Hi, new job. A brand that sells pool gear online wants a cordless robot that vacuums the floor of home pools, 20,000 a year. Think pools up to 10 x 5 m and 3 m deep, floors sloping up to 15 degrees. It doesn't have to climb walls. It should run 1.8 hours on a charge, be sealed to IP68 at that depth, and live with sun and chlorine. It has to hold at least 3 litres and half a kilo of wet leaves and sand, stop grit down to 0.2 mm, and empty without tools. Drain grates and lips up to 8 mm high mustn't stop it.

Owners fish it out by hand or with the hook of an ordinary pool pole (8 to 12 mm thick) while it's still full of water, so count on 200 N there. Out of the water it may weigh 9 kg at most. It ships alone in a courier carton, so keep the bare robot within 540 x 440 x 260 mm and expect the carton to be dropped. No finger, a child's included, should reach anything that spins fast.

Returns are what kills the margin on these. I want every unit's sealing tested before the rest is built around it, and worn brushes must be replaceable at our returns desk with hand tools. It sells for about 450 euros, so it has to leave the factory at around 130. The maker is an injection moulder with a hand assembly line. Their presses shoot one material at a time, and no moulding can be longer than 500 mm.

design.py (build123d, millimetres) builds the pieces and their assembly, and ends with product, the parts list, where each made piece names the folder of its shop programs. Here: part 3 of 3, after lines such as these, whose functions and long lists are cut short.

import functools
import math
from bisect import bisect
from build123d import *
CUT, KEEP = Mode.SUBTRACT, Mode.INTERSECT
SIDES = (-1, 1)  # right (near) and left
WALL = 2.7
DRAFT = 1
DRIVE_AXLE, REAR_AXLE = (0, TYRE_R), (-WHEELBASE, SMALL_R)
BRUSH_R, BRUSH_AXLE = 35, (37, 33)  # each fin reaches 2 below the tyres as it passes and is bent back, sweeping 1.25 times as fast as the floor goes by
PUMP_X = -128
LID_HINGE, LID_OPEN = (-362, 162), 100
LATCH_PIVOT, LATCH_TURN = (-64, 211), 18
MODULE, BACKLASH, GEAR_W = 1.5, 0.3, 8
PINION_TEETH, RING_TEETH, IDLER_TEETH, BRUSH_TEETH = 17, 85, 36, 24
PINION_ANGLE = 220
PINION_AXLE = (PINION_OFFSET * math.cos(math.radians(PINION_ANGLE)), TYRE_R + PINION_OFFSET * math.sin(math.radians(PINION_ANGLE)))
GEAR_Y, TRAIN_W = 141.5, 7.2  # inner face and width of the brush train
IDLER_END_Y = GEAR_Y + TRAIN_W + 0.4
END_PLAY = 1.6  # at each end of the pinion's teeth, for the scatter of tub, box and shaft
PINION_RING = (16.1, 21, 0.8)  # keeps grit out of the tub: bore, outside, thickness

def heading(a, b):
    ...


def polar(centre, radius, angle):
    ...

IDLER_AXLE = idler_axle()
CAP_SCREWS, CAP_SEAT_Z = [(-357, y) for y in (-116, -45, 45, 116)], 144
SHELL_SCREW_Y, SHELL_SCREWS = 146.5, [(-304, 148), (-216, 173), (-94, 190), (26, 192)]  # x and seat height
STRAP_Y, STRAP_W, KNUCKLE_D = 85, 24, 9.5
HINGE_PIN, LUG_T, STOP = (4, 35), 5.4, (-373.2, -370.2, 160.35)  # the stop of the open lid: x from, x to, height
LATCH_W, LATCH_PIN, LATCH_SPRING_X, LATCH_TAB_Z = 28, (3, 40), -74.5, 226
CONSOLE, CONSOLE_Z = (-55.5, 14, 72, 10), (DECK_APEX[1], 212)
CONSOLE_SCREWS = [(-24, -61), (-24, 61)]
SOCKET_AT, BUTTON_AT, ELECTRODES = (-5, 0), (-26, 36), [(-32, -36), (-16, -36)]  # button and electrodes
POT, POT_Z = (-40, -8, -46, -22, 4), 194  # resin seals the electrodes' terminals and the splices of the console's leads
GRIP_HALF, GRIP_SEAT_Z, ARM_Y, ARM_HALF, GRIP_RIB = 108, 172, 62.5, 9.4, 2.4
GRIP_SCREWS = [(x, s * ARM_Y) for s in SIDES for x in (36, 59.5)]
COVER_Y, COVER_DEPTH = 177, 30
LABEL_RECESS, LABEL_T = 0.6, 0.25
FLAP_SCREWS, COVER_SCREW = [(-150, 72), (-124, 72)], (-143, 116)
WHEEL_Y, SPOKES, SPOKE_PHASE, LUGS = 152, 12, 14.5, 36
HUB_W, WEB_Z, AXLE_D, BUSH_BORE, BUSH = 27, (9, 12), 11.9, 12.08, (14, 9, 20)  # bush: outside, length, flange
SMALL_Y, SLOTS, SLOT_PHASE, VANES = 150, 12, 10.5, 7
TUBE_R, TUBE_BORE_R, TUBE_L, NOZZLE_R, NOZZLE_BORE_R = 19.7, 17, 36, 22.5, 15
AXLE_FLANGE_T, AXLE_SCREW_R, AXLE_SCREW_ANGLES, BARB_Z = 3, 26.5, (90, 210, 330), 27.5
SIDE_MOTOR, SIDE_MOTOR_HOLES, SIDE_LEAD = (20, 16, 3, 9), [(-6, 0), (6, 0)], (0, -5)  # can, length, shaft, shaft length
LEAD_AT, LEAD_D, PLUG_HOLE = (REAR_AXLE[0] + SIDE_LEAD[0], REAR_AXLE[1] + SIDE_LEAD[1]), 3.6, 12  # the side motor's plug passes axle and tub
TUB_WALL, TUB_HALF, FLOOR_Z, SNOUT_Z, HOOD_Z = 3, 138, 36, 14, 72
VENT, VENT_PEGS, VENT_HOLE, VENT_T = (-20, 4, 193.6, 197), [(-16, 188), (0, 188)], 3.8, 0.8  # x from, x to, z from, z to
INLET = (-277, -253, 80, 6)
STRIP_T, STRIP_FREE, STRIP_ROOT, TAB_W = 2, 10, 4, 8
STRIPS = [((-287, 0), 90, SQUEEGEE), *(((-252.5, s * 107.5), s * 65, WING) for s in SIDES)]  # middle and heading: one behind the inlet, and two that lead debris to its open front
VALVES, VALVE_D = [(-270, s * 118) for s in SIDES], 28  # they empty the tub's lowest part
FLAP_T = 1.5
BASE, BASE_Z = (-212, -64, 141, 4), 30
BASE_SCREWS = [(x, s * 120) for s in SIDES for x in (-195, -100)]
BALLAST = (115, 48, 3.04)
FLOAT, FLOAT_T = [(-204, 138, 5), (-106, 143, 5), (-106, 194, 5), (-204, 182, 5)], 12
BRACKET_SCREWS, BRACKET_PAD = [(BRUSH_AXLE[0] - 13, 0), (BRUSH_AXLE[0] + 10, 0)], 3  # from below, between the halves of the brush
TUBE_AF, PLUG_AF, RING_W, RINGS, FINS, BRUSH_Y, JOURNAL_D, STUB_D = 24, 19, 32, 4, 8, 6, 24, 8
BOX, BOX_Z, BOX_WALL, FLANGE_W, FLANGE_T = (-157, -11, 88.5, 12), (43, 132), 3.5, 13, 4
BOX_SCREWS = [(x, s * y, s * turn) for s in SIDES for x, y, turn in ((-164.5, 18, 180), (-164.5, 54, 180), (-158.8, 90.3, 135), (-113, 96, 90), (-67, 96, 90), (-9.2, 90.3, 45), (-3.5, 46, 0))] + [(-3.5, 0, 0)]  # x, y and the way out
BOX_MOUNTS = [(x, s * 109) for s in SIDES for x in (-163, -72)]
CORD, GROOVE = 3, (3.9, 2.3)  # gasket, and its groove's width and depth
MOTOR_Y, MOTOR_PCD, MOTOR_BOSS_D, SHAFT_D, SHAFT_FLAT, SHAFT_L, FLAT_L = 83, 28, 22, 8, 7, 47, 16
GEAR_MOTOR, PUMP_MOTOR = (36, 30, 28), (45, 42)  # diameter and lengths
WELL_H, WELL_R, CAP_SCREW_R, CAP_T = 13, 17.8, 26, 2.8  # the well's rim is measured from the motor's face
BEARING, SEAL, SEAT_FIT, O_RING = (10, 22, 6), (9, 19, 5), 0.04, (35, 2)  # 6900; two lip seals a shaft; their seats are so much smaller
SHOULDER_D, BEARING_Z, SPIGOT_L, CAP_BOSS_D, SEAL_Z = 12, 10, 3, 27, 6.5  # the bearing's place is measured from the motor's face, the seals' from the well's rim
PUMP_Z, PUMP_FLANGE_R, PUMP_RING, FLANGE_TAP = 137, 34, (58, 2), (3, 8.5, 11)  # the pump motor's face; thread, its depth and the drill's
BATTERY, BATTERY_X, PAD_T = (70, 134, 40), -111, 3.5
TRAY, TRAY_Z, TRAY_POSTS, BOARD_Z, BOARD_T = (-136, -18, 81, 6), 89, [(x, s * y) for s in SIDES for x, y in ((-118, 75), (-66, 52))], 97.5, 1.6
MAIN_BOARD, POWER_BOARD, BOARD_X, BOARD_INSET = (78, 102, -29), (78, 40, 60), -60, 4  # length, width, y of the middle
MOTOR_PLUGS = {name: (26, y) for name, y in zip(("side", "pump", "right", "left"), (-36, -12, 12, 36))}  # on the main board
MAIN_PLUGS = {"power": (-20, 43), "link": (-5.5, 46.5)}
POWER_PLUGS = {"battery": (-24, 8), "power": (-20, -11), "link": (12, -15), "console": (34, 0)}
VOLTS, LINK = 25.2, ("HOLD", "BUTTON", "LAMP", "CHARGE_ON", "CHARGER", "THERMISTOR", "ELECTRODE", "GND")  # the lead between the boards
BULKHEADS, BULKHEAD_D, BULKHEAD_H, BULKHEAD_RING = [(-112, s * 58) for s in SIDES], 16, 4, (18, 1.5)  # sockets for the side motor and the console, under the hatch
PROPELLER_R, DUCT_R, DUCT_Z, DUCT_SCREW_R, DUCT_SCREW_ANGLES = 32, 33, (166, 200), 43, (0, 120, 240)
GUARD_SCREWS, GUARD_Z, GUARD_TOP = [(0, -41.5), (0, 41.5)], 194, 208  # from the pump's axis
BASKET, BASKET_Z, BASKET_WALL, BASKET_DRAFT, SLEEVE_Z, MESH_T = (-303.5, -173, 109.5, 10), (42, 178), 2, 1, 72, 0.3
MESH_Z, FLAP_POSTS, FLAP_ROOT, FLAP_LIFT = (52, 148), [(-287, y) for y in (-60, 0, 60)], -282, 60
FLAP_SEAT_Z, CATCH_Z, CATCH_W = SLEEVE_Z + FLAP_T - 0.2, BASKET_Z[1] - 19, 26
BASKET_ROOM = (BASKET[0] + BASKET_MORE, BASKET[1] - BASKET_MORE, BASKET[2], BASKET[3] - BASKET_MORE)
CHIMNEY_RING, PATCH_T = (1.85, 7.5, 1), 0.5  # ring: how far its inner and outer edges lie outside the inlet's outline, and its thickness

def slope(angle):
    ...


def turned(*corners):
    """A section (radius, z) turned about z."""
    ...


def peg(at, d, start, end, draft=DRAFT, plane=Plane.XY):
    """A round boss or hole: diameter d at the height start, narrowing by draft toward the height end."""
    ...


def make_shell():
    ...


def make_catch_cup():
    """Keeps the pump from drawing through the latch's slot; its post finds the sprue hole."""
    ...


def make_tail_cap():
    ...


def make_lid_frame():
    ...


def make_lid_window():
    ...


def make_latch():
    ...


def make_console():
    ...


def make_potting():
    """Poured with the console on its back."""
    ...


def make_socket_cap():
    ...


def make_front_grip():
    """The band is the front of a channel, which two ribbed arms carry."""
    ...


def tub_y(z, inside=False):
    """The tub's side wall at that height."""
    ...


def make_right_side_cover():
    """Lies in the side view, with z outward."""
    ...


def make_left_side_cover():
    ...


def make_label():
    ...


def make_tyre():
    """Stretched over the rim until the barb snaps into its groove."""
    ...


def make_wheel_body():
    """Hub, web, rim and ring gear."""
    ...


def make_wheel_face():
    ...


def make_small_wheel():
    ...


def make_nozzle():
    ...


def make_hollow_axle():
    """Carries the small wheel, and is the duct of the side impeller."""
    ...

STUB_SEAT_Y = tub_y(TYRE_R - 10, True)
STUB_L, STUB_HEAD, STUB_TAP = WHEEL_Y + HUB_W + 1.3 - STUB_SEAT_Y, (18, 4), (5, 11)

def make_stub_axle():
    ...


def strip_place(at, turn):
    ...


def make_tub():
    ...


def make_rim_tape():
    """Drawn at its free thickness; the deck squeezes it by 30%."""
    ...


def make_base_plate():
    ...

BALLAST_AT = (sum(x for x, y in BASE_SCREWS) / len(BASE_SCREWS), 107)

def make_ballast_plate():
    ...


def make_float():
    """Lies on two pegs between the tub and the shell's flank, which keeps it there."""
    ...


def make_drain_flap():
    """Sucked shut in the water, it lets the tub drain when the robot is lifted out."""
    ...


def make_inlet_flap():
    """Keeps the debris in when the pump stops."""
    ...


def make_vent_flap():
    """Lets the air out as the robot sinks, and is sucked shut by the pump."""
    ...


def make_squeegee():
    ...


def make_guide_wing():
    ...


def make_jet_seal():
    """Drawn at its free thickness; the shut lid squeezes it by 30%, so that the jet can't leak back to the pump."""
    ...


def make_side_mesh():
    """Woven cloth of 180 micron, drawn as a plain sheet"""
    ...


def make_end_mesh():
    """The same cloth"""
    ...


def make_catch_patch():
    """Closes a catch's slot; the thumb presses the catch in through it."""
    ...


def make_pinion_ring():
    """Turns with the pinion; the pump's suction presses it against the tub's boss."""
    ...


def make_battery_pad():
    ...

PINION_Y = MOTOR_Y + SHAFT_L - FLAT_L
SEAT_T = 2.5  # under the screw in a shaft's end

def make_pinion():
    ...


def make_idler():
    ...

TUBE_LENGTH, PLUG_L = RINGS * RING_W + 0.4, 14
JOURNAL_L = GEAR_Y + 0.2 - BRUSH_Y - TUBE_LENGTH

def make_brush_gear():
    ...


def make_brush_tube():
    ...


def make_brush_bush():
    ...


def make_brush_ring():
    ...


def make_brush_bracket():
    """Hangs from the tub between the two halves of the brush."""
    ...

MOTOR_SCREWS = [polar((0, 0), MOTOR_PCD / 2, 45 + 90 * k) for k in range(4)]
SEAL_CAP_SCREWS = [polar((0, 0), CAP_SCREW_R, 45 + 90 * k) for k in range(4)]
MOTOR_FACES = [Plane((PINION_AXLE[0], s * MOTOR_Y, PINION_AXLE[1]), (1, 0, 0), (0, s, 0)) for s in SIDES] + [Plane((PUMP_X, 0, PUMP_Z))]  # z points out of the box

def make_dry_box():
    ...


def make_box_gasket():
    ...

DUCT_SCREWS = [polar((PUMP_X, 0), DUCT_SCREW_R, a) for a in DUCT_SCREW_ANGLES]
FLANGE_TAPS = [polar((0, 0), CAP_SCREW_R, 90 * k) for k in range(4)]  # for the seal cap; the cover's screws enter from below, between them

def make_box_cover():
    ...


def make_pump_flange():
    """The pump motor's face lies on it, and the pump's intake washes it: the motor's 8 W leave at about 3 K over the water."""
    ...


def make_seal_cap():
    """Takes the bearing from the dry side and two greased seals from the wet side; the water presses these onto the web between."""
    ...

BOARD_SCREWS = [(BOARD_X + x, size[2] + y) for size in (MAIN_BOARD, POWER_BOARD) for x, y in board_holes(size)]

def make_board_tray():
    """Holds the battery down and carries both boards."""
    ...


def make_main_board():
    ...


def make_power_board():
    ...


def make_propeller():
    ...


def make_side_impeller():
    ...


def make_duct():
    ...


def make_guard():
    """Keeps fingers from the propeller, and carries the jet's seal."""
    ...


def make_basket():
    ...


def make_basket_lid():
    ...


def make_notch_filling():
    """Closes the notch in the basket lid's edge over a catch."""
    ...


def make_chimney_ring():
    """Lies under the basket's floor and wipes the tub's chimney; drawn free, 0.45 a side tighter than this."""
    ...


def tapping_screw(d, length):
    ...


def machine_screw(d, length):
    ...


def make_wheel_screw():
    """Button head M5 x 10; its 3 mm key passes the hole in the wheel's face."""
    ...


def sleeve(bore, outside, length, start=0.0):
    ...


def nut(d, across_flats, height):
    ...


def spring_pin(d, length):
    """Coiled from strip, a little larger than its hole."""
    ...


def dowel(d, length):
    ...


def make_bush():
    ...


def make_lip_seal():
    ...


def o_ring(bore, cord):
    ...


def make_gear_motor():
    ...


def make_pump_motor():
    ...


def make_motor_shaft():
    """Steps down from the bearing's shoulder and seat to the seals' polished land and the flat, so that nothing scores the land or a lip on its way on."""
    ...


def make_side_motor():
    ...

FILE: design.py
def make_side_motor_shaft():
    with BuildPart() as shaft:
        add(peg((0, 0), SIDE_MOTOR[2], 5.2, SIDE_MOTOR[1] + SIDE_MOTOR[3], 0))
    return shaft.part


def make_battery():
    """Two layers of seven 18650 cells and their protection board in a shrunk sleeve."""
    length, width, height = BATTERY
    with BuildPart() as pack:
        with BuildSketch(Plane.YZ):
            with Locations((0, height / 2)):
                RectangleRounded(width, height, 9)
        extrude(amount=length / 2, both=True)
    return pack.part


def make_umbrella_valve():
    """Its disc lies under the floor, and its stem snaps through it."""
    r = VALVE_D / 2
    with BuildPart() as valve:
        add(turned((0, -2.4), (4, -2.3), (r, -0.7), (r, 0), (1.95, 0), (1.95, TUB_WALL), (2.8, TUB_WALL), (2.8, TUB_WALL + 0.8), (1.2, TUB_WALL + 4), (0, TUB_WALL + 4)))
    return valve.part


def make_desiccant_bag():
    with BuildPart() as bag:
        Box(30, 40, 8, align=(Align.CENTER, Align.CENTER, Align.MIN))
        fillet(bag.edges().group_by(Axis.Z)[-1], 3.5)
    return bag.part


def make_grommet():
    """Slit, so that it goes round the lead after the plug has passed."""
    r = PLUG_HOLE / 2
    with BuildPart() as grommet:
        add(turned((LEAD_D / 2, -1.5), (r + 2, -1.5), (r + 2, 0), (r, 0), (r, TUB_WALL), (r + 0.7, TUB_WALL), (r - 0.5, TUB_WALL + 2.5), (LEAD_D / 2, TUB_WALL + 2.5)))
    return grommet.part


CONSOLE_PLUG, SIDE_PLUG, PLUG_THREAD_L, PLUG_ARM = (12, 15, 22), (8, 10, 30), 8, 29  # IEC 61076-2 M12 and M8: thread, ring, height of the lead


def bulkhead_socket(d):
    """Its contacts are potted, so no water passes along a lead."""
    with BuildPart() as socket:
        add(turned((0, -13), (BULKHEAD_D / 2, -13), (BULKHEAD_D / 2, 0), (12, 0), (12, BULKHEAD_H - 0.5), (11.5, BULKHEAD_H), (0, BULKHEAD_H)))
        add(peg((0, 0), d, BULKHEAD_H, BULKHEAD_H - PLUG_THREAD_L - 1, 0), mode=CUT)
    return socket.part


def make_console_plug():
    d, ring, height = CONSOLE_PLUG
    with BuildPart() as plug:
        add(turned((0, -PLUG_THREAD_L), (d / 2, -PLUG_THREAD_L), (d / 2, 0), (ring / 2, 0), (ring / 2, 11), (ring / 2 - 0.5, 11), (ring / 2 - 0.5, height + 7, 4), (0, height + 7)))
        add(peg((0, height), 11, 0, PLUG_ARM, 3, Plane.YZ))
    return plug.part


def make_side_plug():
    d, ring, height = SIDE_PLUG
    with BuildPart() as plug:
        add(turned((0, -PLUG_THREAD_L), (d / 2, -PLUG_THREAD_L), (d / 2, 0), (ring / 2, 0), (ring / 2, 9), (ring / 2 - 0.5, 9), (ring / 2 - 0.5, height - 9), (3, height), (0, height)))
    return plug.part


BUTTON_D, BUTTON_TRAVEL, BUTTON_DEPTH = 8, 2.5, 26  # at 0.34 bar the water presses the plunger with 1.7 N, against its 6


def make_button_body():
    with BuildPart() as body:
        add(turned((0, -BUTTON_DEPTH), (7, -BUTTON_DEPTH), (7, -15), (8, -15), (8, 0), (9, 0), (9, 1.4), (8.2, 2), (BUTTON_D / 2 + 0.1, 2), (BUTTON_D / 2 + 0.1, -1.7 - BUTTON_TRAVEL), (0, -1.7 - BUTTON_TRAVEL)))
    return body.part


def make_socket():
    with BuildPart() as socket:
        add(turned((0, -15), (8, -15), (8, 0), (10, 0), (10, 3.5), (9.5, 4), (6, 4), (6, -5), (4.2, -5), (4.2, 3), (0, 3)))
        add([peg((x, 0), 1.1, 3, -4, 0) for x in (-2, 2)], mode=CUT)  # two contacts
    return socket.part


# ---------------------------------------------------------------- places

def outboard(side, at, y, turn=0.0):
    """On an axis across the robot, y from the middle, with z pointing outward; turn is the angle in the side view."""
    return Location((at[0], side * y, at[1])) * Rot(-90 * side, 0, 0) * Rot(0, 0, -side * turn)


def from_above(at, z):
    return Location((*at, z))


def from_below(at, z):
    return Location((*at, z), (180, 0, 0))


def meshing(turn, teeth, centre, other_teeth, other_centre):
    """The angle of a tooth of the other gear when a tooth of this one stands at turn."""
    line = heading(centre, other_centre)
    return line + 180 + (180 - (turn - line) * teeth) / other_teeth


IDLER_TURN = meshing(PINION_ANGLE, PINION_TEETH, PINION_AXLE, IDLER_TEETH, IDLER_AXLE)
BRUSH_TURN = meshing(IDLER_TURN, IDLER_TEETH, IDLER_AXLE, BRUSH_TEETH, BRUSH_AXLE)
WHEEL_TURN = {-1: SPOKE_PHASE, 1: 2 * PINION_ANGLE - SPOKE_PHASE}  # a gap of each ring gear faces its pinion
COVER_TOP = BOX_Z[1] + BOX_WALL
PROPELLER_Z = PUMP_Z + SHAFT_L - FLAT_L
SPRING_Z = (213.5, LATCH_TAB_Z)


def plug(board, at):
    """The top of a plug on a board."""
    return BOARD_X + at[0], board[2] + at[1], BOARD_Z + BOARD_T + 7


def make_latch_spring():
    return sleeve(4, 5.2, SPRING_Z[1] - SPRING_Z[0])


if __name__ == "__main__":
    wheel = [outboard(s, DRIVE_AXLE, WHEEL_Y, WHEEL_TURN[s]) for s in SIDES]
    rear = [outboard(s, REAR_AXLE, SMALL_Y) for s in SIDES]
    motor = [face.location for face in MOTOR_FACES]
    shaft = [*(outboard(s, PINION_AXLE, MOTOR_Y, PINION_ANGLE) for s in SIDES), motor[2]]
    brush = [outboard(s, BRUSH_AXLE, BRUSH_Y, BRUSH_TURN) for s in SIDES]
    up, flip, upright = (lambda z: Pos(0, 0, z)), Rot(180, 0, 0), Rot(90, 0, 0)
    mesh_foot = MESH_Z[0] - 4
    mesh_in = BASKET_WALL + (BASKET_Z[1] - mesh_foot) * slope(BASKET_DRAFT)
    mesh = lambda x, y, turn: Location((x, y, mesh_foot)) * Rot(0, 0, turn) * Rot(90 - BASKET_DRAFT, 0, 0)
    copies = lambda part, places: [place * part for place in places]
    basket_x = (BASKET[0] + BASKET[1]) / 2
    on_wall = lambda s, z, t: Location((0, s * tub_y(z), z)) * Rot(90 - s * DRAFT, 0, 0) * up(-t * (s > 0))
    strips = [strip_place(at, turn) * upright * up(-STRIP_T / 2) for at, turn, size in STRIPS]
    caps = [m * up(WELL_H) * Rot(0, 0, turn) for m, turn in zip(motor, (0, 0, 45))]
    flap_z, float_y = FLAP_SCREWS[0][1], tub_y(max(z for x, z, r in FLOAT))

    assembly = Compound(children=[
        Location() * make_tub(),  # Tub-1
        Location() * make_shell(),  # Shell-1
        Location() * make_catch_cup(),  # Catch cup-1
        Location() * make_tail_cap(),  # Tail cap-1
        Location() * make_base_plate(),  # Base plate-1
        upright * make_right_side_cover(),  # Right side cover-1
        upright * make_left_side_cover(),  # Left side cover-1
        upright * up(COVER_Y - LABEL_RECESS) * make_label(),  # Label-1
        Location() * make_console(),  # Console-1
        from_above(SOCKET_AT, CONSOLE_Z[1]) * make_socket_cap(),  # Socket cap-1
        Location() * make_front_grip(),  # Front grip-1
        Location() * make_lid_frame(),  # Lid frame-1
        Location() * make_lid_window(),  # Lid window-1
        Location() * make_latch(),  # Latch-1
        from_above((LATCH_SPRING_X, 0), SPRING_Z[0]) * make_latch_spring(),  # Latch spring-1
        outboard(-1, LATCH_PIVOT, -LATCH_PIN[1] / 2) * spring_pin(*LATCH_PIN),  # Latch pin-1
        *copies(dowel(*HINGE_PIN), [outboard(s, LID_HINGE, STRAP_Y - HINGE_PIN[1] / 2) for s in SIDES]),  # Hinge pin
        *copies(make_wheel_body(), wheel),  # Wheel body
        *copies(make_wheel_face(), wheel),  # Wheel face
        *copies(make_tyre(), wheel),  # Tyre
        *copies(make_bush(), [w * end for w in wheel for end in (flip, up(HUB_W))]),  # Wheel bush
        *copies(make_stub_axle(), [outboard(s, DRIVE_AXLE, STUB_SEAT_Y) for s in SIDES]),  # Stub axle
        *copies(sleeve(5.3, 15, 1), [outboard(s, DRIVE_AXLE, STUB_SEAT_Y + STUB_L) for s in SIDES]),  # Wheel washer
        *copies(make_wheel_screw(), [outboard(s, DRIVE_AXLE, STUB_SEAT_Y + STUB_L + 1) for s in SIDES]),  # Wheel screw
        *copies(make_small_wheel(), [outboard(s, REAR_AXLE, SMALL_Y, SLOT_PHASE) for s in SIDES]),  # Small wheel
        *copies(make_hollow_axle(), [rear[0], rear[1] * Rot(0, 0, 180)]),  # Hollow axle
        *copies(make_nozzle(), rear),  # Nozzle
        *copies(tapping_screw(2.9, 9.5), [outboard(s, polar(REAR_AXLE, AXLE_SCREW_R, a), SMALL_Y) for s in SIDES for a in AXLE_SCREW_ANGLES]),  # Axle screw
        rear[0] * make_side_motor(),  # Side motor-1
        rear[0] * make_side_motor_shaft(),  # Side motor shaft-1
        rear[0] * up(SIDE_MOTOR[1] + 1) * make_side_impeller(),  # Side impeller-1
        *copies(machine_screw(2, 6), [rear[0] * from_below(at, -AXLE_FLANGE_T) for at in SIDE_MOTOR_HOLES]),  # Side motor screw
        *copies(make_pinion(), [place * up(PINION_Y - MOTOR_Y) for place in shaft[:2]]),  # Pinion
        *copies(make_pinion_ring(), [outboard(s, PINION_AXLE, GEAR_Y - END_PLAY - PINION_RING[2]) for s in SIDES]),  # Pinion ring
        *copies(make_idler(), [outboard(s, IDLER_AXLE, GEAR_Y + 0.2, IDLER_TURN) for s in SIDES]),  # Idler
        *copies(sleeve(3.7, 11, 0.8), [outboard(s, IDLER_AXLE, IDLER_END_Y) for s in SIDES]),  # Idler washer
        *copies(tapping_screw(3.5, 9.5), [outboard(s, IDLER_AXLE, IDLER_END_Y + 0.8) for s in SIDES]),  # Idler screw
        *copies(make_brush_gear(), [place * up(TUBE_LENGTH + JOURNAL_L) for place in brush]),  # Brush gear
        *copies(make_brush_tube(), brush),  # Brush tube
        *copies(make_brush_bush(), brush),  # Brush bush
        *copies(make_brush_ring(), [place * up(k * RING_W) for place in brush for k in range(RINGS)]),  # Brush ring
        Location() * make_brush_bracket(),  # Brush bracket-1
        *copies(tapping_screw(3.5, 13), [from_below(at, HOOD_Z - BRACKET_PAD) for at in BRACKET_SCREWS]),  # Bracket screw
        Location() * make_dry_box(),  # Dry box-1
        up(BOX_Z[1] - GROOVE[1] + CORD / 2) * make_box_gasket(),  # Box gasket-1
        Location() * make_box_cover(),  # Box cover-1
        *copies(tapping_screw(3.5, 13), [from_above(at[:2], COVER_TOP) for at in BOX_SCREWS]),  # Box screw
        *copies(tapping_screw(4.2, 16), [from_above(at, BOX_Z[1]) for at in BOX_MOUNTS]),  # Mount screw
        *copies(make_gear_motor(), motor[:2]),  # Drive motor
        *copies(make_motor_shaft(), shaft[:2]),  # Drive motor shaft
        motor[2] * make_pump_motor(),  # Pump motor-1
        shaft[2] * make_motor_shaft(),  # Pump motor shaft-1
        *copies(machine_screw(3, 8), [m * from_above(at, BOX_WALL) for m in motor for at in MOTOR_SCREWS]),  # Motor screw
        motor[2] * make_pump_flange(),  # Pump flange-1
        motor[2] * up(-0.375 * PUMP_RING[1]) * o_ring(*PUMP_RING),  # Flange ring-1
        *copies(machine_screw(3, 10), [motor[2] * from_below(at, BOX_Z[1] - PUMP_Z) for at in SEAL_CAP_SCREWS] + [caps[2] * from_above(at, CAP_T) for at in SEAL_CAP_SCREWS]),  # Flange screw
        *copies(make_seal_cap(), caps),  # Seal cap
        *copies(o_ring(*O_RING), [cap * up(-0.375 * O_RING[1]) for cap in caps]),  # O-ring
        *copies(make_lip_seal(), [cap * up(SEAL_Z + k * SEAL[2]) for cap in caps for k in range(2)]),  # Lip seal

        *copies(sleeve(14.2, *BEARING[1:]), [m * up(BEARING_Z) for m in motor]),  # Bearing outer ring
        *copies(sleeve(BEARING[0], 13.8, BEARING[2]), [m * up(BEARING_Z) for m in motor]),  # Bearing inner ring
        *copies(tapping_screw(2.9, 9.5), [cap * from_above(at, CAP_T) for cap in caps[:2] for at in SEAL_CAP_SCREWS]),  # Seal cap screw
        *copies(machine_screw(4, 10), [place * up(SHAFT_L + SEAT_T) for place in shaft]),  # Shaft screw
        from_above((PUMP_X, 0), PROPELLER_Z) * make_propeller(),  # Propeller-1
        Pos(PUMP_X, 0) * make_duct(),  # Duct-1
        Pos(PUMP_X, 0) * make_guard(),  # Guard-1
        from_above((PUMP_X, 0), GUARD_TOP) * make_jet_seal(),  # Jet seal-1
        *copies(tapping_screw(3.5, 13), [from_above(at, DUCT_Z[0] + 2.4) for at in DUCT_SCREWS]),  # Duct screw
        *copies(tapping_screw(3.5, 13), [from_above((PUMP_X + x, y), GUARD_Z + 2.4) for x, y in GUARD_SCREWS]),  # Guard screw
        from_above((BATTERY_X, 0), BOX_Z[0] + BOX_WALL) * make_battery(),  # Battery-1
        *copies(make_battery_pad(), [from_above((BATTERY_X + 4, s * 42), TRAY_Z - PAD_T) for s in SIDES]),  # Battery pad
        from_above((PINION_AXLE[0], 0), BOX_Z[0] + BOX_WALL) * make_desiccant_bag(),  # Desiccant bag-1
        Location() * make_board_tray(),  # Board tray-1
        *copies(tapping_screw(3.5, 13), [from_above(at, TRAY_Z + WALL) for at in TRAY_POSTS]),  # Tray screw
        from_above((BOARD_X, MAIN_BOARD[2]), BOARD_Z) * make_main_board(),  # Main board-1
        from_above((BOARD_X, POWER_BOARD[2]), BOARD_Z) * make_power_board(),  # Power board-1
        *copies(tapping_screw(2.9, 9.5), [from_above(at, BOARD_Z + BOARD_T) for at in BOARD_SCREWS]),  # Board screw
        from_above(BULKHEADS[0], COVER_TOP) * bulkhead_socket(SIDE_PLUG[0]),  # Side socket-1
        from_above(BULKHEADS[1], COVER_TOP) * bulkhead_socket(CONSOLE_PLUG[0]),  # Console socket-1
        *copies(o_ring(*BULKHEAD_RING), [from_above(at, COVER_TOP - 0.375 * BULKHEAD_RING[1]) for at in BULKHEADS]),  # Socket ring
        *copies(nut(BULKHEAD_D, 20, 3), [from_below(at, BOX_Z[1]) for at in BULKHEADS]),  # Socket nut
        from_above(BULKHEADS[0], COVER_TOP + BULKHEAD_H) * make_side_plug(),  # Side plug-1
        from_above(BULKHEADS[1], COVER_TOP + BULKHEAD_H) * make_console_plug(),  # Console plug-1
        on_wall(-1, LEAD_AT[1], 0) * Pos(LEAD_AT[0], 0, -TUB_WALL) * make_grommet(),  # Grommet-1
        Location() * make_potting(),  # Potting-1
        from_above(BUTTON_AT, CONSOLE_Z[1]) * make_button_body(),  # Button body-1
        from_above(BUTTON_AT, CONSOLE_Z[1] - 1.7) * dowel(BUTTON_D, 4),  # Button-1
        from_above(SOCKET_AT, CONSOLE_Z[1]) * make_socket(),  # Charging socket-1
        *copies(nut(16, 18, 3), [from_below(at, CONSOLE_Z[1] - 2) for at in (BUTTON_AT, SOCKET_AT)]),  # Panel nut
        *copies(machine_screw(3, 10), [from_above(at, CONSOLE_Z[1]) for at in ELECTRODES]),  # Water electrode
        *copies(nut(3, 5.5, 2.4), [from_below(at, CONSOLE_Z[1] - 2) for at in ELECTRODES]),  # Electrode nut
        *copies(tapping_screw(3.5, 9.5), [from_above(at, CONSOLE_Z[0] + 2.5) for at in CONSOLE_SCREWS]),  # Console screw
        *copies(tapping_screw(4.2, 16), [from_below(at, GRIP_SEAT_Z - WALL) for at in GRIP_SCREWS]),  # Grip screw
        *copies(tapping_screw(3.5, 13), [from_below(at, CAP_SEAT_Z) for at in CAP_SCREWS]),  # Tail screw
        *copies(tapping_screw(3.5, 13), [from_below((x, s * SHELL_SCREW_Y), z - 3) for s in SIDES for x, z in SHELL_SCREWS]),  # Shell screw
        *copies(tapping_screw(4.2, 16), [outboard(s, at, tub_y(at[1] - 2, True)) * flip for s in SIDES for at in (*FLAP_SCREWS, COVER_SCREW)]),  # Cover screw
        *copies(make_drain_flap(), [on_wall(s, flap_z, FLAP_T) for s in SIDES]),  # Drain flap
        *copies(make_vent_flap(), [on_wall(s, VENT_PEGS[0][1], VENT_T) for s in SIDES]),  # Vent flap
        *copies(make_ballast_plate(), [from_above((BALLAST_AT[0], -BALLAST_AT[1]), FLOOR_Z - BALLAST[2]) * Rot(0, 0, 180), from_above(BALLAST_AT, FLOOR_Z - BALLAST[2])]),  # Ballast plate
        *copies(tapping_screw(4.2, 16), [from_below(at, BASE_Z) for at in BASE_SCREWS]),  # Base screw
        strips[0] * make_squeegee(),  # Squeegee-1
        *copies(make_guide_wing(), strips[1:]),  # Guide wing
        *copies(make_float(), [outboard(-1, (0, 0), float_y), outboard(-1, (0, 0), -float_y - FLOAT_T)]),  # Float
        *copies(make_umbrella_valve(), [from_above(at, SNOUT_Z) for at in VALVES]),  # Drain valve
        Location() * make_rim_tape(),  # Rim tape-1
        Location() * make_basket(),  # Basket-1
        Location() * make_basket_lid(),  # Basket lid-1
        *copies(make_notch_filling(), [Location((2 * basket_x, 0, 0)) * Rot(0, 0, 180), Location()]),  # Notch filling
        *copies(make_catch_patch(), [mesh(basket_x, s * (BASKET[2] + BASKET_WALL - mesh_in), 90 - 90 * s) * up(-PATCH_T) for s in SIDES]),  # Catch patch
        up(BASKET_Z[0] - CHIMNEY_RING[2]) * make_chimney_ring(),  # Chimney ring-1
        up(SLEEVE_Z) * make_inlet_flap(),  # Inlet flap-1
        *copies(sleeve(3.2, 9, 0.8), [from_above(at, FLAP_SEAT_Z) for at in FLAP_POSTS]),  # Flap washer
        *copies(tapping_screw(2.9, 9.5), [from_above(at, FLAP_SEAT_Z + 0.8) for at in FLAP_POSTS]),  # Flap screw
        *copies(make_side_mesh(), [mesh(basket_x, s * (BASKET[2] - mesh_in), 90 - 90 * s) for s in SIDES]),  # Side mesh
        *copies(make_end_mesh(), [mesh(BASKET_ROOM[0] + mesh_in, 0, 90), mesh(BASKET_ROOM[1] - mesh_in, 0, -90)]),  # End mesh
    ])

    # ---------------------------------------------------------------- product

    def made(name, material, finish, **more):
        return {name: {"folder": name.lower().replace(" ", "_"), "material": material, "finish": finish, **more}}

    def bought(name, what, finish="stainless steel", **more):
        return {name: {"bought": what, "finish": finish, **more}}

    def thread(male, d, pitch, start, end, at=(0, 0)):
        return {"male": male, "d": d, "pitch": pitch, "from": [*at, start], "to": [*at, end]}

    def named(name, first, last=None):
        return [f"{name}-{k}" for k in range(first, (last or first) + 1)]

    def put(names, way=None, travel=0):
        return {"put": names, **({"from": way, "travel": travel} if way else {})}

    def hinge(name, moves, at, axis, on="frame", **more):
        return {"name": name, "type": "hinge", "on": on, "moves": moves, "at": at, "axis": axis, **more}

    def cable(d, finish, *stops):
        return {"d": d, "finish": finish, "through": [["frame", list(at), way] for at, way in stops]}

    BLUE, LIGHT, DARK, BLACK, WHITE = "#1aa0f5 plastic", "#a9aeae plastic", "#566062 plastic", "#232527 plastic", "#ecebe4 plastic"
    UP, DOWN, AHEAD, BACK, LEFT, RIGHT = [0, 0, 1], [0, 0, -1], [1, 0, 0], [-1, 0, 0], [0, 1, 0], [0, -1, 0]
    HANDS = [(1, "right", -1), (2, "left", 1)]  # copy number, name, side
    DRIVE_UNIT = "brushless planetary gear motor 36 mm, 24 V, 9 W, 0.6 A, 27:1, 110 rpm, 0.6 N m, Hall sensors, stepped stainless shaft with a polished land"
    PUMP_UNIT = "brushless motor 45 mm, 24 V, 35 W, 1.8 A, 2800 rpm, 0.12 N m, Hall sensors, stepped stainless shaft with a polished land"
    SIDE_UNIT = "potted brushless motor 20 mm, IP68, 24 V, 8 W, 0.5 A, 4500 rpm, 0.017 N m, Hall sensors, knurled shaft 3 x 9"
    BUTTON_UNIT = "sealed push button 16 mm, IP68, momentary, 8 mm plunger, works at 6 N, lit 24 V, potted lead"
    face_holes, shaft_end = [thread(False, 3, 0.5, 0, -7, at) for at in MOTOR_SCREWS], [thread(False, 4, 0.7, SHAFT_L, SHAFT_L - 10)]
    screws = {"Axle screw": "2.9x9.5", "Flap screw": "2.9x9.5", "Seal cap screw": "2.9x9.5", "Board screw": "2.9x9.5", "Idler screw": "3.5x9.5", "Console screw": "3.5x9.5",
              **dict.fromkeys(("Bracket screw", "Box screw", "Duct screw", "Tray screw", "Guard screw", "Tail screw", "Shell screw"), "3.5x13"), **dict.fromkeys(("Mount screw", "Cover screw", "Base screw", "Grip screw"), "4.2x16")}
    pieces = [
        made("Tub", "ASA", "#1583d6 plastic"), made("Shell", "ASA", BLUE), made("Catch cup", "ASA", BLUE), made("Tail cap", "ASA", BLUE), made("Base plate", "ASA", "#3c4143 plastic"),
        made("Right side cover", "ASA", DARK), made("Left side cover", "ASA", DARK), made("Label", "PET", "#e2e3e8 plastic"),
        made("Console", "ASA", "#bcc0bf plastic"), made("Socket cap", "TPU", "#b4b6b5 rubber"), made("Front grip", "ASA", "#aeb0b2 plastic"),
        made("Lid frame", "PC", "#4b4a46 plastic"), made("Lid window", "PC", "#94968c plastic"), made("Latch", "acetal (POM)", "#c4c8c5 plastic"), made("Latch spring", "stainless steel 304", "stainless steel"),
        made("Wheel body", "acetal (POM)", "#3c4143 plastic"), made("Wheel face", "ASA", LIGHT), made("Tyre", "TPU", "#6f7d80 rubber"),
        made("Stub axle", "stainless steel 316", "stainless steel", threads=[thread(False, STUB_TAP[0], 0.8, STUB_L, STUB_L - STUB_TAP[1])]),
        made("Small wheel", "PP", "#a0a5a6 plastic"), made("Hollow axle", "acetal (POM)", BLACK), made("Nozzle", "acetal (POM)", "#667173 plastic"), made("Side impeller", "acetal (POM)", BLACK),
        *[made(name, "acetal (POM)", WHITE) for name in ("Pinion", "Idler", "Brush gear", "Brush bush")], made("Brush bracket", "PP-GF30", BLACK),
        made("Brush tube", "PVC", DARK), made("Brush ring", "TPE", "#b9bcbf rubber"),
        made("Dry box", "PC-ABS", BLACK), made("Box cover", "PC-ABS", BLACK), made("Seal cap", "PC-ABS", DARK), made("Box gasket", "silicone", "#c8502a rubber"),
        made("Pump flange", "aluminium 6061-T6", "dark grey anodised", threads=[thread(False, FLANGE_TAP[0], 0.5, face, face + way * FLANGE_TAP[1], at) for face, way, places in ((WELL_H, -1, FLANGE_TAPS), (0, 1, SEAL_CAP_SCREWS)) for at in places]),
        made("Propeller", "PP-GF30", WHITE), made("Duct", "ABS", DARK), made("Guard", "ABS", LIGHT), made("Jet seal", "foam", "black foam"), made("Board tray", "ABS V0", WHITE), made("Battery pad", "foam", "black foam"),
        made("Main board", "FR4", "green"), made("Power board", "FR4", "green"),
        *[made(name, "rubber EPDM", "black rubber") for name in ("Drain flap", "Inlet flap", "Vent flap", "Pinion ring")], *[made(name, "rubber EPDM", "#6f7d80 rubber") for name in ("Squeegee", "Guide wing")],
        made("Ballast plate", "stainless steel 316", "stainless steel"), made("Float", "foam", "white foam"),
        made("Basket", "PP", LIGHT), made("Basket lid", "PP", LIGHT), made("Side mesh", "fabric", "white fabric"), made("End mesh", "fabric", "white fabric"),
        *[made(name, "TPE", "#b9bcbf rubber") for name in ("Chimney ring", "Catch patch", "Notch filling")],
        *[bought(name, f"TAPPING {size}", material="stainless steel 316") for name, size in screws.items()],
        *[bought(name, size, material="stainless steel 316") for name, size in (
            ("Wheel screw", "ISO7380 M5x10"), ("Shaft screw", "ISO7045 M4x10"), ("Motor screw", "ISO7045 M3x8"), ("Flange screw", "ISO7045 M3x10"), ("Water electrode", "ISO7045 M3x10"), ("Side motor screw", "ISO7045 M2x6"), ("Electrode nut", "ISO4032 M3"),
            ("Hinge pin", "ISO2338 %dx%d" % HINGE_PIN), ("Latch pin", "coiled spring pin ISO8750 %d x %d, A4" % LATCH_PIN), ("Wheel washer", "large washer ISO7093 M5, 15 x 1, A4"), ("Idler washer", "large washer ISO7093 M3.5, 11 x 0.8, A4"), ("Flap washer", "large washer ISO7093 M3, 9 x 0.8, A4"))],
        bought("Wheel bush", "flanged plain bush 12 x 14 x 9, flange 20, plastic", "dark grey plastic", material="filled pa6 with solid lubricant", grams=0.8),
        bought("Drive motor", DRIVE_UNIT, "steel", material="steel and zinc", grams=250, threads=face_holes), bought("Drive motor shaft", DRIVE_UNIT, material="stainless steel 316", grams=35, threads=shaft_end),
        bought("Pump motor", PUMP_UNIT, "black anodised", material="aluminium and steel", grams=280, threads=face_holes), bought("Pump motor shaft", PUMP_UNIT, material="stainless steel 316", grams=35, threads=shaft_end),
        bought("Side motor", SIDE_UNIT, BLACK, material="epoxy and copper", grams=20, threads=[thread(False, 2, 0.4, 0, 4, at) for at in SIDE_MOTOR_HOLES]), bought("Side motor shaft", SIDE_UNIT, material="stainless steel 316", grams=1),
        bought("Bearing outer ring", "BEARING 6900"), bought("Bearing inner ring", "BEARING 6900"),
        *[bought(name, "ORING %gx%g" % size, "black rubber", material="rubber EPDM") for name, size in (("O-ring", O_RING), ("Flange ring", PUMP_RING), ("Socket ring", BULKHEAD_RING))],
        bought("Lip seal", "rotary shaft seal %d x %d x %d for water pumps, 1 bar at 3000 rpm, FKM, stainless spring, packed with grease" % SEAL, "black rubber", material="rubber FKM", grams=1.8),
        bought("Battery", "lithium-ion pack 7S2P 18650, 25.2 V, 5 Ah, with protection board and thermistor", "#2c62b5 plastic", material="lithium-ion cells", grams=720),
        bought("Desiccant bag", "silica gel sachet 10 g", "#c9a978 paper", material="silica gel", grams=10),
        *[bought(f"{name} socket", f"bulkhead socket M{d}, 8 poles, 30 V {amps} A, IP68 to 10 m, potted, with leads", material="stainless steel 316", grams=grams, threads=[thread(True, BULKHEAD_D, 1.5, 0, -13), thread(False, d, 1, BULKHEAD_H, BULKHEAD_H - PLUG_THREAD_L - 1)])
          for name, d, amps, grams in (("Side", SIDE_PLUG[0], 1.5, 18), ("Console", CONSOLE_PLUG[0], 2, 18))],
        *[bought(f"{name} plug", f"{form} plug M{d}, 8 poles, IP68 to 10 m, moulded onto its lead", "black plastic", material="TPU and stainless steel", grams=grams, threads=[thread(True, d, 1, 0, -PLUG_THREAD_L)])
          for name, form, d, grams in (("Side", "straight", SIDE_PLUG[0], 6), ("Console", "angled", CONSOLE_PLUG[0], 16))],
        bought("Socket nut", "panel nut M16 x 1.5", material="stainless steel 316", grams=3.5, threads=[thread(False, BULKHEAD_D, 1.5, 0, 3)]),
        bought("Grommet", "slit grommet for a 12 mm hole in a wall of 3, lead 3.6", "black rubber", material="rubber EPDM"), bought("Potting", "two-part potting resin", "black plastic", material="epoxy", grams=12),
        bought("Drain valve", "umbrella check valve 28 mm, for a wall of 3", "#6f7d80 rubber", material="silicone"), bought("Rim tape", "self-adhesive closed-cell foam strip, cut to length", "black foam", material="foam", grams=2),
        bought("Button body", BUTTON_UNIT, material="stainless steel 316", grams=14, threads=[thread(True, 16, 1, 0, -15)]), bought("Button", BUTTON_UNIT, material="stainless steel 316", grams=2),
        bought("Charging socket", "sealed two-pin panel socket M16, IP68, 30 V 3 A, potted lead", "black plastic", material="PA6", grams=8, threads=[thread(True, 16, 1, 0, -15)]),
        bought("Panel nut", "panel nut M16 x 1", material="stainless steel 316", grams=2.5, threads=[thread(False, 16, 1, 0, 3)]),
    ]

    bodies = {"frame": ["Tub-1"], "lid": ["Lid frame-1", "Lid window-1", "Latch spring-1"], "latch": ["Latch-1", "Latch pin-1"], "button": ["Button-1"],
              "basket": ["Basket-1", "Basket lid-1", "Chimney ring-1", *named("Catch patch", 1, 2), *named("Notch filling", 1, 2), "Inlet flap-1", *named("Flap washer", 1, len(FLAP_POSTS)), *named("Flap screw", 1, len(FLAP_POSTS)), *named("Side mesh", 1, 2), *named("End mesh", 1, 2)],
              "propeller": ["Propeller-1", "Pump motor shaft-1", "Shaft screw-3", "Bearing inner ring-3"], "side impeller": ["Side impeller-1", "Side motor shaft-1"]}
    joins = [["Label-1", "Right side cover-1", "glue"], ["Lid window-1", "Lid frame-1", "weld"], ["Latch pin-1", "Latch-1", "press"], ["Socket cap-1", "Charging socket-1", "press"],
             ["Catch cup-1", "Shell-1", "glue"], ["Potting-1", "Console-1", "glue"], ["Jet seal-1", "Guard-1", "glue"], ["Squeegee-1", "Tub-1", "snap"], ["Grommet-1", "Tub-1", "snap"],
             ["Rim tape-1", "Tub-1", "glue"], ["Side impeller-1", "Side motor shaft-1", "press"], ["Desiccant bag-1", "Dry box-1", "glue"], ["Basket lid-1", "Basket-1", "snap"], ["Chimney ring-1", "Basket-1", "weld"]]  # the ridge that melts in the window's weld is left off
    joints = [hinge("pump", "propeller", [PUMP_X, 0, PROPELLER_Z], UP), hinge("side jet", "side impeller", [REAR_AXLE[0], -SMALL_Y - SIDE_MOTOR[1], REAR_AXLE[1]], RIGHT),
              hinge("lid", "lid", [LID_HINGE[0], 0, LID_HINGE[1]], RIGHT, range=[0, LID_OPEN], after={"latch": LATCH_TURN}, holds_by="hand"),
              hinge("latch", "latch", [LATCH_PIVOT[0], 0, LATCH_PIVOT[1]], RIGHT, on="lid", range=[0, LATCH_TURN]),
              {"name": "button", "type": "slide", "on": "frame", "moves": "button", "at": [*BUTTON_AT, CONSOLE_Z[1]], "axis": DOWN, "range": [0, BUTTON_TRAVEL]},
              {"name": "basket", "type": "slide", "on": "frame", "moves": "basket", "at": [REAR_AXLE[0], 0, BASKET_Z[0]], "axis": UP, "range": [0, 180], "comes_out": True, "holds_by": "hand", "after": {"latch": LATCH_TURN, "lid": LID_OPEN}}]
    couples = []
    drives = [{"joint": "pump", "by": ["Pump motor-1", "Pump motor shaft-1"], "rated": 0.12, "peak": 0.17, "speed": 2800 * 6},
              {"joint": "side jet", "by": ["Side motor-1", "Side motor shaft-1"], "rated": 0.017, "peak": 0.03, "speed": 4500 * 6}]
    for k in (1, 2, 3):
        joins += [[part, f"Seal cap-{k}", "press"] for part in (*named("Lip seal", 2 * k - 1, 2 * k), f"Bearing outer ring-{k}")] + [[f"Bearing inner ring-{k}", f"Drive motor shaft-{k}" if k < 3 else "Pump motor shaft-1", "glue"]]
    for k, hand, s in HANDS:
        rings, bushes = named("Brush ring", RINGS * k - RINGS + 1, RINGS * k), named("Wheel bush", 2 * k - 1, 2 * k)
        bodies |= {f"{hand} drive wheel": [f"Wheel body-{k}", f"Wheel face-{k}", f"Tyre-{k}", *bushes], f"{hand} small wheel": [f"Small wheel-{k}"], f"{hand} idler": [f"Idler-{k}"],
                   f"{hand} pinion": [f"Pinion-{k}", f"Pinion ring-{k}", f"Drive motor shaft-{k}", f"Shaft screw-{k}", f"Bearing inner ring-{k}"], f"{hand} brush": [f"Brush gear-{k}", f"Brush tube-{k}", f"Brush bush-{k}", *rings]}
        joins += [[f"Wheel face-{k}", f"Wheel body-{k}", "snap"], [f"Pinion ring-{k}", f"Pinion-{k}", "press"], [f"Notch filling-{k}", "Basket lid-1", "weld"], [f"Nozzle-{k}", f"Hollow axle-{k}", "snap"], [f"Battery pad-{k}", "Board tray-1", "glue"],
                  [f"Tyre-{k}", f"Wheel body-{k}", "snap"], *[[part, f"Wheel body-{k}", "press"] for part in bushes], *[[part, f"Brush tube-{k}", "press"] for part in (f"Brush gear-{k}", f"Brush bush-{k}", *rings)],
                  *[[f"{part}-{k}", "Tub-1", how] for part, how in (("Stub axle", "press"), ("Float", "press"), ("Vent flap", "press"), ("Guide wing", "snap"), ("Drain valve", "snap"))], *[[f"{part}-{k}", "Basket-1", "weld"] for part in ("Side mesh", "End mesh", "Catch patch")]]
        joints += [hinge(f"{hand} {name}", f"{hand} {name}", [at[0], s * y, at[1]], LEFT) for name, at, y in (
            ("drive wheel", DRIVE_AXLE, WHEEL_Y + HUB_W / 2), ("small wheel", REAR_AXLE, SMALL_Y + TUBE_L / 2), ("pinion", PINION_AXLE, MOTOR_Y + WELL_H), ("idler", IDLER_AXLE, GEAR_Y + GEAR_W / 2), ("brush", BRUSH_AXLE, TUB_HALF / 2))]
        couples += [{"follows": f"{hand} pinion", "drive": f"{hand} drive wheel", "ratio": RING_TEETH / PINION_TEETH, "between": [f"Pinion-{k}", f"Wheel body-{k}"]},
                    {"follows": f"{hand} idler", "drive": f"{hand} pinion", "ratio": -PINION_TEETH / IDLER_TEETH, "between": [f"Idler-{k}", f"Pinion-{k}"]},
                    {"follows": f"{hand} brush", "drive": f"{hand} idler", "ratio": -IDLER_TEETH / BRUSH_TEETH, "between": [f"Brush gear-{k}", f"Idler-{k}"]}]
        drives.append({"joint": f"{hand} drive wheel", "by": [f"Drive motor-{k}", f"Drive motor shaft-{k}"], "rated": 2.5, "peak": 4, "speed": 110 * 6 * PINION_TEETH / RING_TEETH})

    def with_bearing(k, unit, out):
        """The bearing slides to its shoulder by hand, so no press bears on the motor's own bearings. Retaining compound with an activator bonds it; cured and wiped clean, it passes the hole for the motor's boss."""
        return {"group": f"motor {k}", "steps": [put(unit), put([f"Bearing outer ring-{k}", f"Bearing inner ring-{k}"], out, 40)]}

    def sealing(k, out, screws):
        """The steps that close motor k's well, from the side out."""
        inward = [-v for v in out]
        return [put(named("Motor screw", 4 * k - 3, 4 * k), out, 60),
                {"group": f"seal cap {k}", "steps": [put([f"Seal cap-{k}"]), *[put([seal], out, 20) for seal in named("Lip seal", 2 * k - 1, 2 * k)], put([f"O-ring-{k}"], inward, 10)]},
                put([f"@seal cap {k}"], out, 60), put(screws, out, 50)]

    box_steps = [put(["Dry box-1"])]
    for k, hand, s in HANDS:
        box_steps += [with_bearing(k, [f"Drive motor-{k}", f"Drive motor shaft-{k}"], [0, s, 0]), {"put": [f"@motor {k}"], "path": [[0, -s * (SHAFT_L + 1.5), 0], [0, 0, 100]]}, *sealing(k, [0, s, 0], named("Seal cap screw", 4 * k - 3, 4 * k))]
    cover_steps = [put(["Box cover-1"]), put(["Flange ring-1", *named("Socket ring", 1, 2)], UP, 40), put(["Pump flange-1"], UP, 40), put(named("Flange screw", 1, 4), DOWN, 30),
                   put(["Side socket-1", "Console socket-1"], UP, 60), put(named("Socket nut", 1, 2), DOWN, 30),
                   with_bearing(3, ["Pump motor-1", "Pump motor shaft-1"], UP), put(["@motor 3"], DOWN, 70), *sealing(3, UP, named("Flange screw", 5, 8))]
    box_steps += [
        put(["Battery-1", "Desiccant bag-1"], UP, 100), {"group": "tray", "steps": [put(["Board tray-1"]), put(named("Battery pad", 1, 2), DOWN, 10)]}, put(["@tray"], UP, 60),
        put(named("Tray screw", 1, len(TRAY_POSTS)), UP, 70), put(["Main board-1", "Power board-1"], UP, 50), put(named("Board screw", 1, len(BOARD_SCREWS)), UP, 50), put(["Box gasket-1"], UP, 10),
        {"group": "cover", "steps": cover_steps}, put(["@cover"], UP, 60), put(named("Box screw", 1, len(BOX_SCREWS)), UP, 70),  # shut, the box is tested for leaks; all that follows is plugged from outside
        put(["Propeller-1"], UP, 30), put(["Shaft screw-3"], UP, 20), put(["Duct-1"], UP, 60), put(named("Duct screw", 1, 3), UP, 60), put(["Guard-1"], UP, 20), put(named("Guard screw", 1, len(GUARD_SCREWS)), UP, 40), put(["Jet seal-1"], UP, 10)]
    order = [put(["Tub-1"]), {"group": "side jet", "steps": [put(["Hollow axle-1"]), put(["Side motor-1", "Side motor shaft-1"], RIGHT, 45), put(named("Side motor screw", 1, 2), LEFT, 15), put(["Side impeller-1"], RIGHT, 30)]}]
    for k, hand, s in HANDS:
        out, inward = [0, s, 0], [0, -s, 0]
        order += [{"put": [f"Stub axle-{k}"], "path": [[0, -s * 60, 0], [0, 0, 130]]}, put(["@side jet" if k == 1 else "Hollow axle-2"], out, 50), put(named("Axle screw", 3 * k - 2, 3 * k), out, 60),
                  put([f"Drain flap-{k}", f"Vent flap-{k}"], out, 60), put([f"{hand.capitalize()} side cover-1"], out, 60), {"put": named("Cover screw", 3 * k - 2, 3 * k), "path": [[0, -s * 45, 0], [0, 0, 150]]},
                  {"group": f"{hand} brush", "steps": [put([f"Brush tube-{k}"]), put([f"Brush bush-{k}"], inward, 20), *[put([ring], out, 140) for ring in named("Brush ring", RINGS * k - RINGS + 1, RINGS * k)]]}]
    meshes = [{"put": [name], "path": [way, [0, 0, 150]]} for name, way in (("Side mesh-1", [0, 3, 0]), ("Side mesh-2", [0, -3, 0]), ("End mesh-1", [1, 0, 0]), ("End mesh-2", [-3, 0, 0]))]
    order += [
        {"group": "brush", "steps": [put(["Brush bracket-1"]), put(["@right brush"], RIGHT, 20), put(["@left brush"], LEFT, 20)]}, put(["@brush"], DOWN, 80), put(named("Bracket screw", 1, 2), DOWN, 90),
        put(["Squeegee-1", *named("Guide wing", 1, 2)], DOWN, 30), put(named("Drain valve", 1, 2), DOWN, 30), {"put": ["Grommet-1"], "path": [[0, 20, 0], [0, 0, 130]]},
        {"group": "base", "steps": [put(["Base plate-1"]), put(named("Ballast plate", 1, 2), UP, 30)]}, put(["@base"], DOWN, 70), put(named("Base screw", 1, len(BASE_SCREWS)), DOWN, 60),
        {"group": "dry box", "steps": box_steps}, put(["@dry box"], UP, 180), put(named("Mount screw", 1, len(BOX_MOUNTS)), UP, 110), put(["Side plug-1"], UP, 90),
        put(["Float-1"], RIGHT, 50), put(["Float-2"], LEFT, 50), put(["Rim tape-1"], UP, 80),
        {"group": "console", "steps": [put(["Console-1"]), put(["Button body-1", "Button-1"], UP, 40), put(["Charging socket-1", *named("Water electrode", 1, 2)], UP, 30),
                                       put([*named("Panel nut", 1, 2), *named("Electrode nut", 1, 2)], DOWN, 30), {"put": ["Potting-1"], "in_place": "poured"}]},
        {"group": "top", "steps": [put(["Shell-1"]), put(["Catch cup-1"], DOWN, 100), put(["Front grip-1"], UP, 60), put(named("Grip screw", 1, len(GRIP_SCREWS)), DOWN, 80), put(["@console"], UP, 50), put(named("Console screw", 1, 2), UP, 40)]},
        put(["@top"], UP, 120), *[{"put": named("Shell screw", len(SHELL_SCREWS) * (k - 1) + 1, len(SHELL_SCREWS) * k), "path": [[0, 0, -26], [0, s * 9, 0], [0, 0, -200]]} for k, hand, s in HANDS],
        {"put": ["Console plug-1"], "path": [[0, 0, 12], [-15, 0, 0], [0, 0, 90]]},  # through the hatch
        {"group": "basket", "steps": [put(["Basket-1"]), put(["Chimney ring-1"], DOWN, 20), put(["Catch patch-1"], RIGHT, 20), put(["Catch patch-2"], LEFT, 20), *meshes, put(["Inlet flap-1"], UP, 130), *[put(named(part, 1, len(FLAP_POSTS)), UP, 130) for part in ("Flap washer", "Flap screw")], {"group": "basket lid", "steps": [put(["Basket lid-1"]), put(named("Notch filling", 1, 2), UP, 20)]}, put(["@basket lid"], UP, 40)]}, put(["@basket"], UP, 190),
        {"group": "lid", "steps": [put(["Lid frame-1"]), put(["Lid window-1"], UP, 60)]}, put(["@lid"], UP, 90), put(["Hinge pin-1"], RIGHT, 120), put(["Hinge pin-2"], LEFT, 120), put(["Tail cap-1"], UP, 90), put(named("Tail screw", 1, len(CAP_SCREWS)), DOWN, 50),
        {"put": ["Latch-1"], "path": [[2.6, 0, 0], [0, 0, 40]]}, {"put": ["Latch pin-1"], "path": [[0, 42, 0], [0, 0, 40]]}, {"put": ["Latch spring-1"], "path": [[0, 17, 0], [0, 0, 30]]}, put(["Socket cap-1"], UP, 30)]
    for k, hand, s in HANDS:
        out, inward = [0, s, 0], [0, -s, 0]
        order += [put([f"Brush gear-{k}"], out, 80), put([f"Idler-{k}"], out, 60), put([f"Idler washer-{k}"], out, 60), put([f"Idler screw-{k}"], out, 60), {"group": f"{hand} pinion", "steps": [put([f"Pinion-{k}"]), put([f"Pinion ring-{k}"], inward, 40)]}, put([f"@{hand} pinion"], out, 90), put([f"Shaft screw-{k}"], out, 80),
                  {"group": f"{hand} wheel", "steps": [put([f"Wheel body-{k}"]), put([f"Wheel bush-{2 * k - 1}"], inward, 20), put([f"Wheel bush-{2 * k}"], out, 20), put([f"Tyre-{k}"], out, 40)]},
                  put([f"@{hand} wheel"], out, 50), put([f"Wheel washer-{k}"], out, 20), put([f"Wheel screw-{k}"], out, 30), put([f"Wheel face-{k}"], out, 40), put([f"Small wheel-{k}"], out, 50), put([f"Nozzle-{k}"], out, 25)]
    order.append(put(["Label-1"], RIGHT, 30))

    # Rails: VBAT 25.2 V (29.4 full), 10 A, from the pack through the power board's 7 A fuse and main switch; 3.3 V, 0.5 A, from the main board's step-down converter; charger 29.4 V, 2 A, on two poles each way.
    # Each motor has a DRV8313 (2.5 A peak) on the main board and one eight-core lead for three phases and three Hall sensors: drives 0.6 A (1 A peak), pump 1.8 A (2.4 A), side jet 0.5 A (0.9 A).
    # The phases get sine waves, timed from the Hall edges, so none floats. Each driver's comparator limits its peak current, and the controller clears a tripped driver.
    # The button starts the main switch, and only a stream of pulses from the controller holds it: a second push, or a controller that hangs, drops it and cuts all drives.
    # The charger starts it too; the controller then keeps the drives off, shows the charge on the lamp, and closes the charge switch only while the pack's thermistor reads 0 to 45 C.
    # Button, charging socket and electrodes are spliced in the console's resin to one lead with an M12 plug; the side motor's has an M8 plug. The inertial sensor is on the main board.
    # The three leads from the box's cover are long enough to be plugged with the cover 100 above the box.
    # In a turn the controller slows the pump, which unloads the small wheels so that they skid. The plugs on the boards and the electrodes' ring terminals are left off
    px, pz = PINION_AXLE
    motor_end = MOTOR_Y - sum(GEAR_MOTOR[1:])
    on_main, on_power = {name: plug(MAIN_BOARD, at) for name, at in (MOTOR_PLUGS | MAIN_PLUGS).items()}, {name: plug(POWER_BOARD, at) for name, at in POWER_PLUGS.items()}
    bridge = lambda a, b: [(a, UP), (((a[0] + b[0]) / 2, (a[1] + b[1]) / 2, a[2] + 15), RIGHT), (b, DOWN)]
    (lead_x, lead_z), (side_at, console_at), plug_z, resin_z = LEAD_AT, BULKHEADS, COVER_TOP + BULKHEAD_H, POT_Z + 1.5
    cables = [
        cable(3.2, "black rubber", ((px, -motor_end, pz), LEFT), ((-51, -12, pz), BACK), ((-63, 2, 68), LEFT), ((-63, 31, 86), UP), ((-63, 31, 99), UP), ((-50, 28, 113), [1, -0.6, 0.1]), ((-42, -2, 119), [0.3, -1, 0]), (on_main["right"], DOWN)),
        cable(3.2, "black rubber", ((px, motor_end, pz), RIGHT), ((-55, 9, 61), BACK), ((-70, 22, 65), [0, 1, 0.7]), ((-70, 31, 86), UP), ((-70, 31, 108), UP), ((-52, 19, 125), [1, -0.7, 0]), (on_main["left"], DOWN)),
        cable(3.6, "black rubber", ((PUMP_X - 8, -PUMP_MOTOR[0] / 2 + 1.5, 118), [-0.3, -1, 0]), ((-143, -55, 116), RIGHT), ((-120, -78, 114), AHEAD), ((-80, -68, 116), [1, 0.5, 0.1]), ((-48, -47, 120), [1, 0.5, 0]), (on_main["pump"], DOWN)),
        cable(4, "red rubber", ((-141, 56, BOX_Z[0] + BOX_WALL + BATTERY[2]), UP), ((-141, 56, 102), UP), ((-124, 72, 121), [1, 0.4, 0]), ((-99, 73, 121), [1, -0.2, 0]), (on_power["battery"], DOWN)),
        cable(4, "red rubber", *bridge(on_power["power"], on_main["power"])),
        cable(3, "grey rubber", *bridge(on_power["link"], on_main["link"])),
        cable(LEAD_D, "grey rubber", ((*side_at, COVER_TOP - 13), DOWN), ((-104, -46, 108), [0.6, 1, 0]), ((-94, -20, 112), [0.3, 1, 0.2]), ((-75, -7, 120), [1, 0, 0.3]), ((-58, -26, 126), [0.3, -1, 0]), ((-45, -56, 124), [0.6, -1, -0.3]), (on_main["side"], DOWN)),
        cable(LEAD_D, "grey rubber", ((*console_at, COVER_TOP - 13), DOWN), ((-123, 53, 109), [-1, -0.6, 0]), ((-128, 35, 110), [0.5, -1, 0.1]), ((-108, 30, 117), [1, 0.4, 0.3]), ((-76, 60, 126), [1, 0.6, 0]), ((-44, 66, 124), [1, -0.2, -0.1]), (on_power["console"], DOWN)),
        cable(LEAD_D, "blue rubber", ((lead_x, -SMALL_Y, lead_z), LEFT), ((lead_x, -134, lead_z), LEFT), ((lead_x + 13, -121, lead_z), AHEAD), ((-190, -123, 112), [1, 0, 1]), ((-140, -108, 172), [0.7, 0.4, 0.8]),
              ((-119, -76, 188), [0.4, 1, 0]), ((*side_at, plug_z + SIDE_PLUG[2]), DOWN)),
        cable(LEAD_D, "blue rubber", ((*BUTTON_AT, CONSOLE_Z[1] - BUTTON_DEPTH), DOWN), ((-28, 20, 171), RIGHT), ((-32, -10, 175), [-0.1, -1, 0.3]), ((-34, -28, resin_z), UP)),
        cable(4, "blue rubber", ((*SOCKET_AT, CONSOLE_Z[1] - 15), DOWN), ((-9.5, -14, 181), [-0.3, -1, 0]), ((-14, -28, resin_z), UP)),
        cable(6, "blue rubber", ((-25, -41, resin_z), DOWN), ((-38, -24, 166), [-0.5, 1, -0.4]), ((-52, 28, 160), [-0.1, 1, 0]), ((console_at[0] + PLUG_ARM, console_at[1], plug_z + CONSOLE_PLUG[2]), BACK)),
    ]

    product = {
        "name": "Cordless four-wheel pool cleaning robot",
        "yearly": 20000,
        "pieces": {name: entry for piece in pieces for name, entry in piece.items()},
        "bodies": bodies,
        "joins": joins,
        "joints": joints,
        "couples": couples,
        "drives": drives,
        "stops": [{"joint": "lid", "at": 0, "between": ["Lid frame-1", "Shell-1"]}, {"joint": "lid", "at": LID_OPEN, "between": ["Lid frame-1", "Shell-1"]},
                  {"joint": "latch", "at": 0, "between": ["Latch-1", "Lid frame-1"]}, {"joint": "basket", "at": 0, "between": ["Basket-1", "Tub-1"]}],
        "springs": [{"copy": "Latch spring-1", "from": ["lid", [LATCH_SPRING_X, 0, SPRING_Z[0]]], "to": ["latch", [LATCH_SPRING_X, 0, SPRING_Z[1]]]}],
        "limbs": [{"name": "inlet flap", "of": "Inlet flap-1", "box": [[FLAP_ROOT, -100, -1], [BASKET[1], 100, 3]], "at": [FLAP_ROOT, 0, SLEEVE_Z + FLAP_T / 2], "axis": RIGHT, "range": [0, FLAP_LIFT]}],
        "rolls": {"along": AHEAD, "wheels": [[f"{hand} {name}", f"{part}-{k}"] for k, hand, s in HANDS for name, part in (("drive wheel", "Tyre"), ("small wheel", "Small wheel"))]},
        "tools": [{"on": "Basket-1", "at": [basket_x, 0, SLEEVE_Z], "payload_kg": 0.5}],
        "cables": cables,
        "order": order,
        "show": [{"move": {"button": BUTTON_TRAVEL}, "seconds": 0.15}, {"move": {"button": 0, "pump": 180, "inlet flap": FLAP_LIFT}, "seconds": 0.25},
                 {"move": {"roll": 400, "pump": 1800}, "seconds": 2, "steady": True}, {"move": {"roll": 0, "pump": 3240, "side jet": 1800}, "seconds": 1.8, "steady": True},
                 {"move": {"inlet flap": 0, "latch": LATCH_TURN}, "seconds": 0.3}, {"move": {"lid": LID_OPEN}, "seconds": 1}, {"move": {"basket": 150}, "seconds": 1}],
        "spec": {"size": [482, 392, 232], "grams": 8000,
                 "volts": VOLTS, "watts": 65, "ip": 68, "run_hours": 1.8,
                 "flows": [{"of": "water", "bar": 0.04, "in": [(INLET[0] + INLET[1]) / 2, 0, SNOUT_Z + 4], "out": [PUMP_X + 15, 0, 219], "open": {"inlet flap": FLAP_LIFT}}],
                 "loads": [{"in": "Dry box-1", "bar": 0.34}, {"on": "Front grip-1", "newtons": 150, "way": UP},
                           {"on": "Front grip-1", "newtons": 200, "way": [0.9, 0, 0.44]}]},  # as it hangs from the grip, full of water
    }
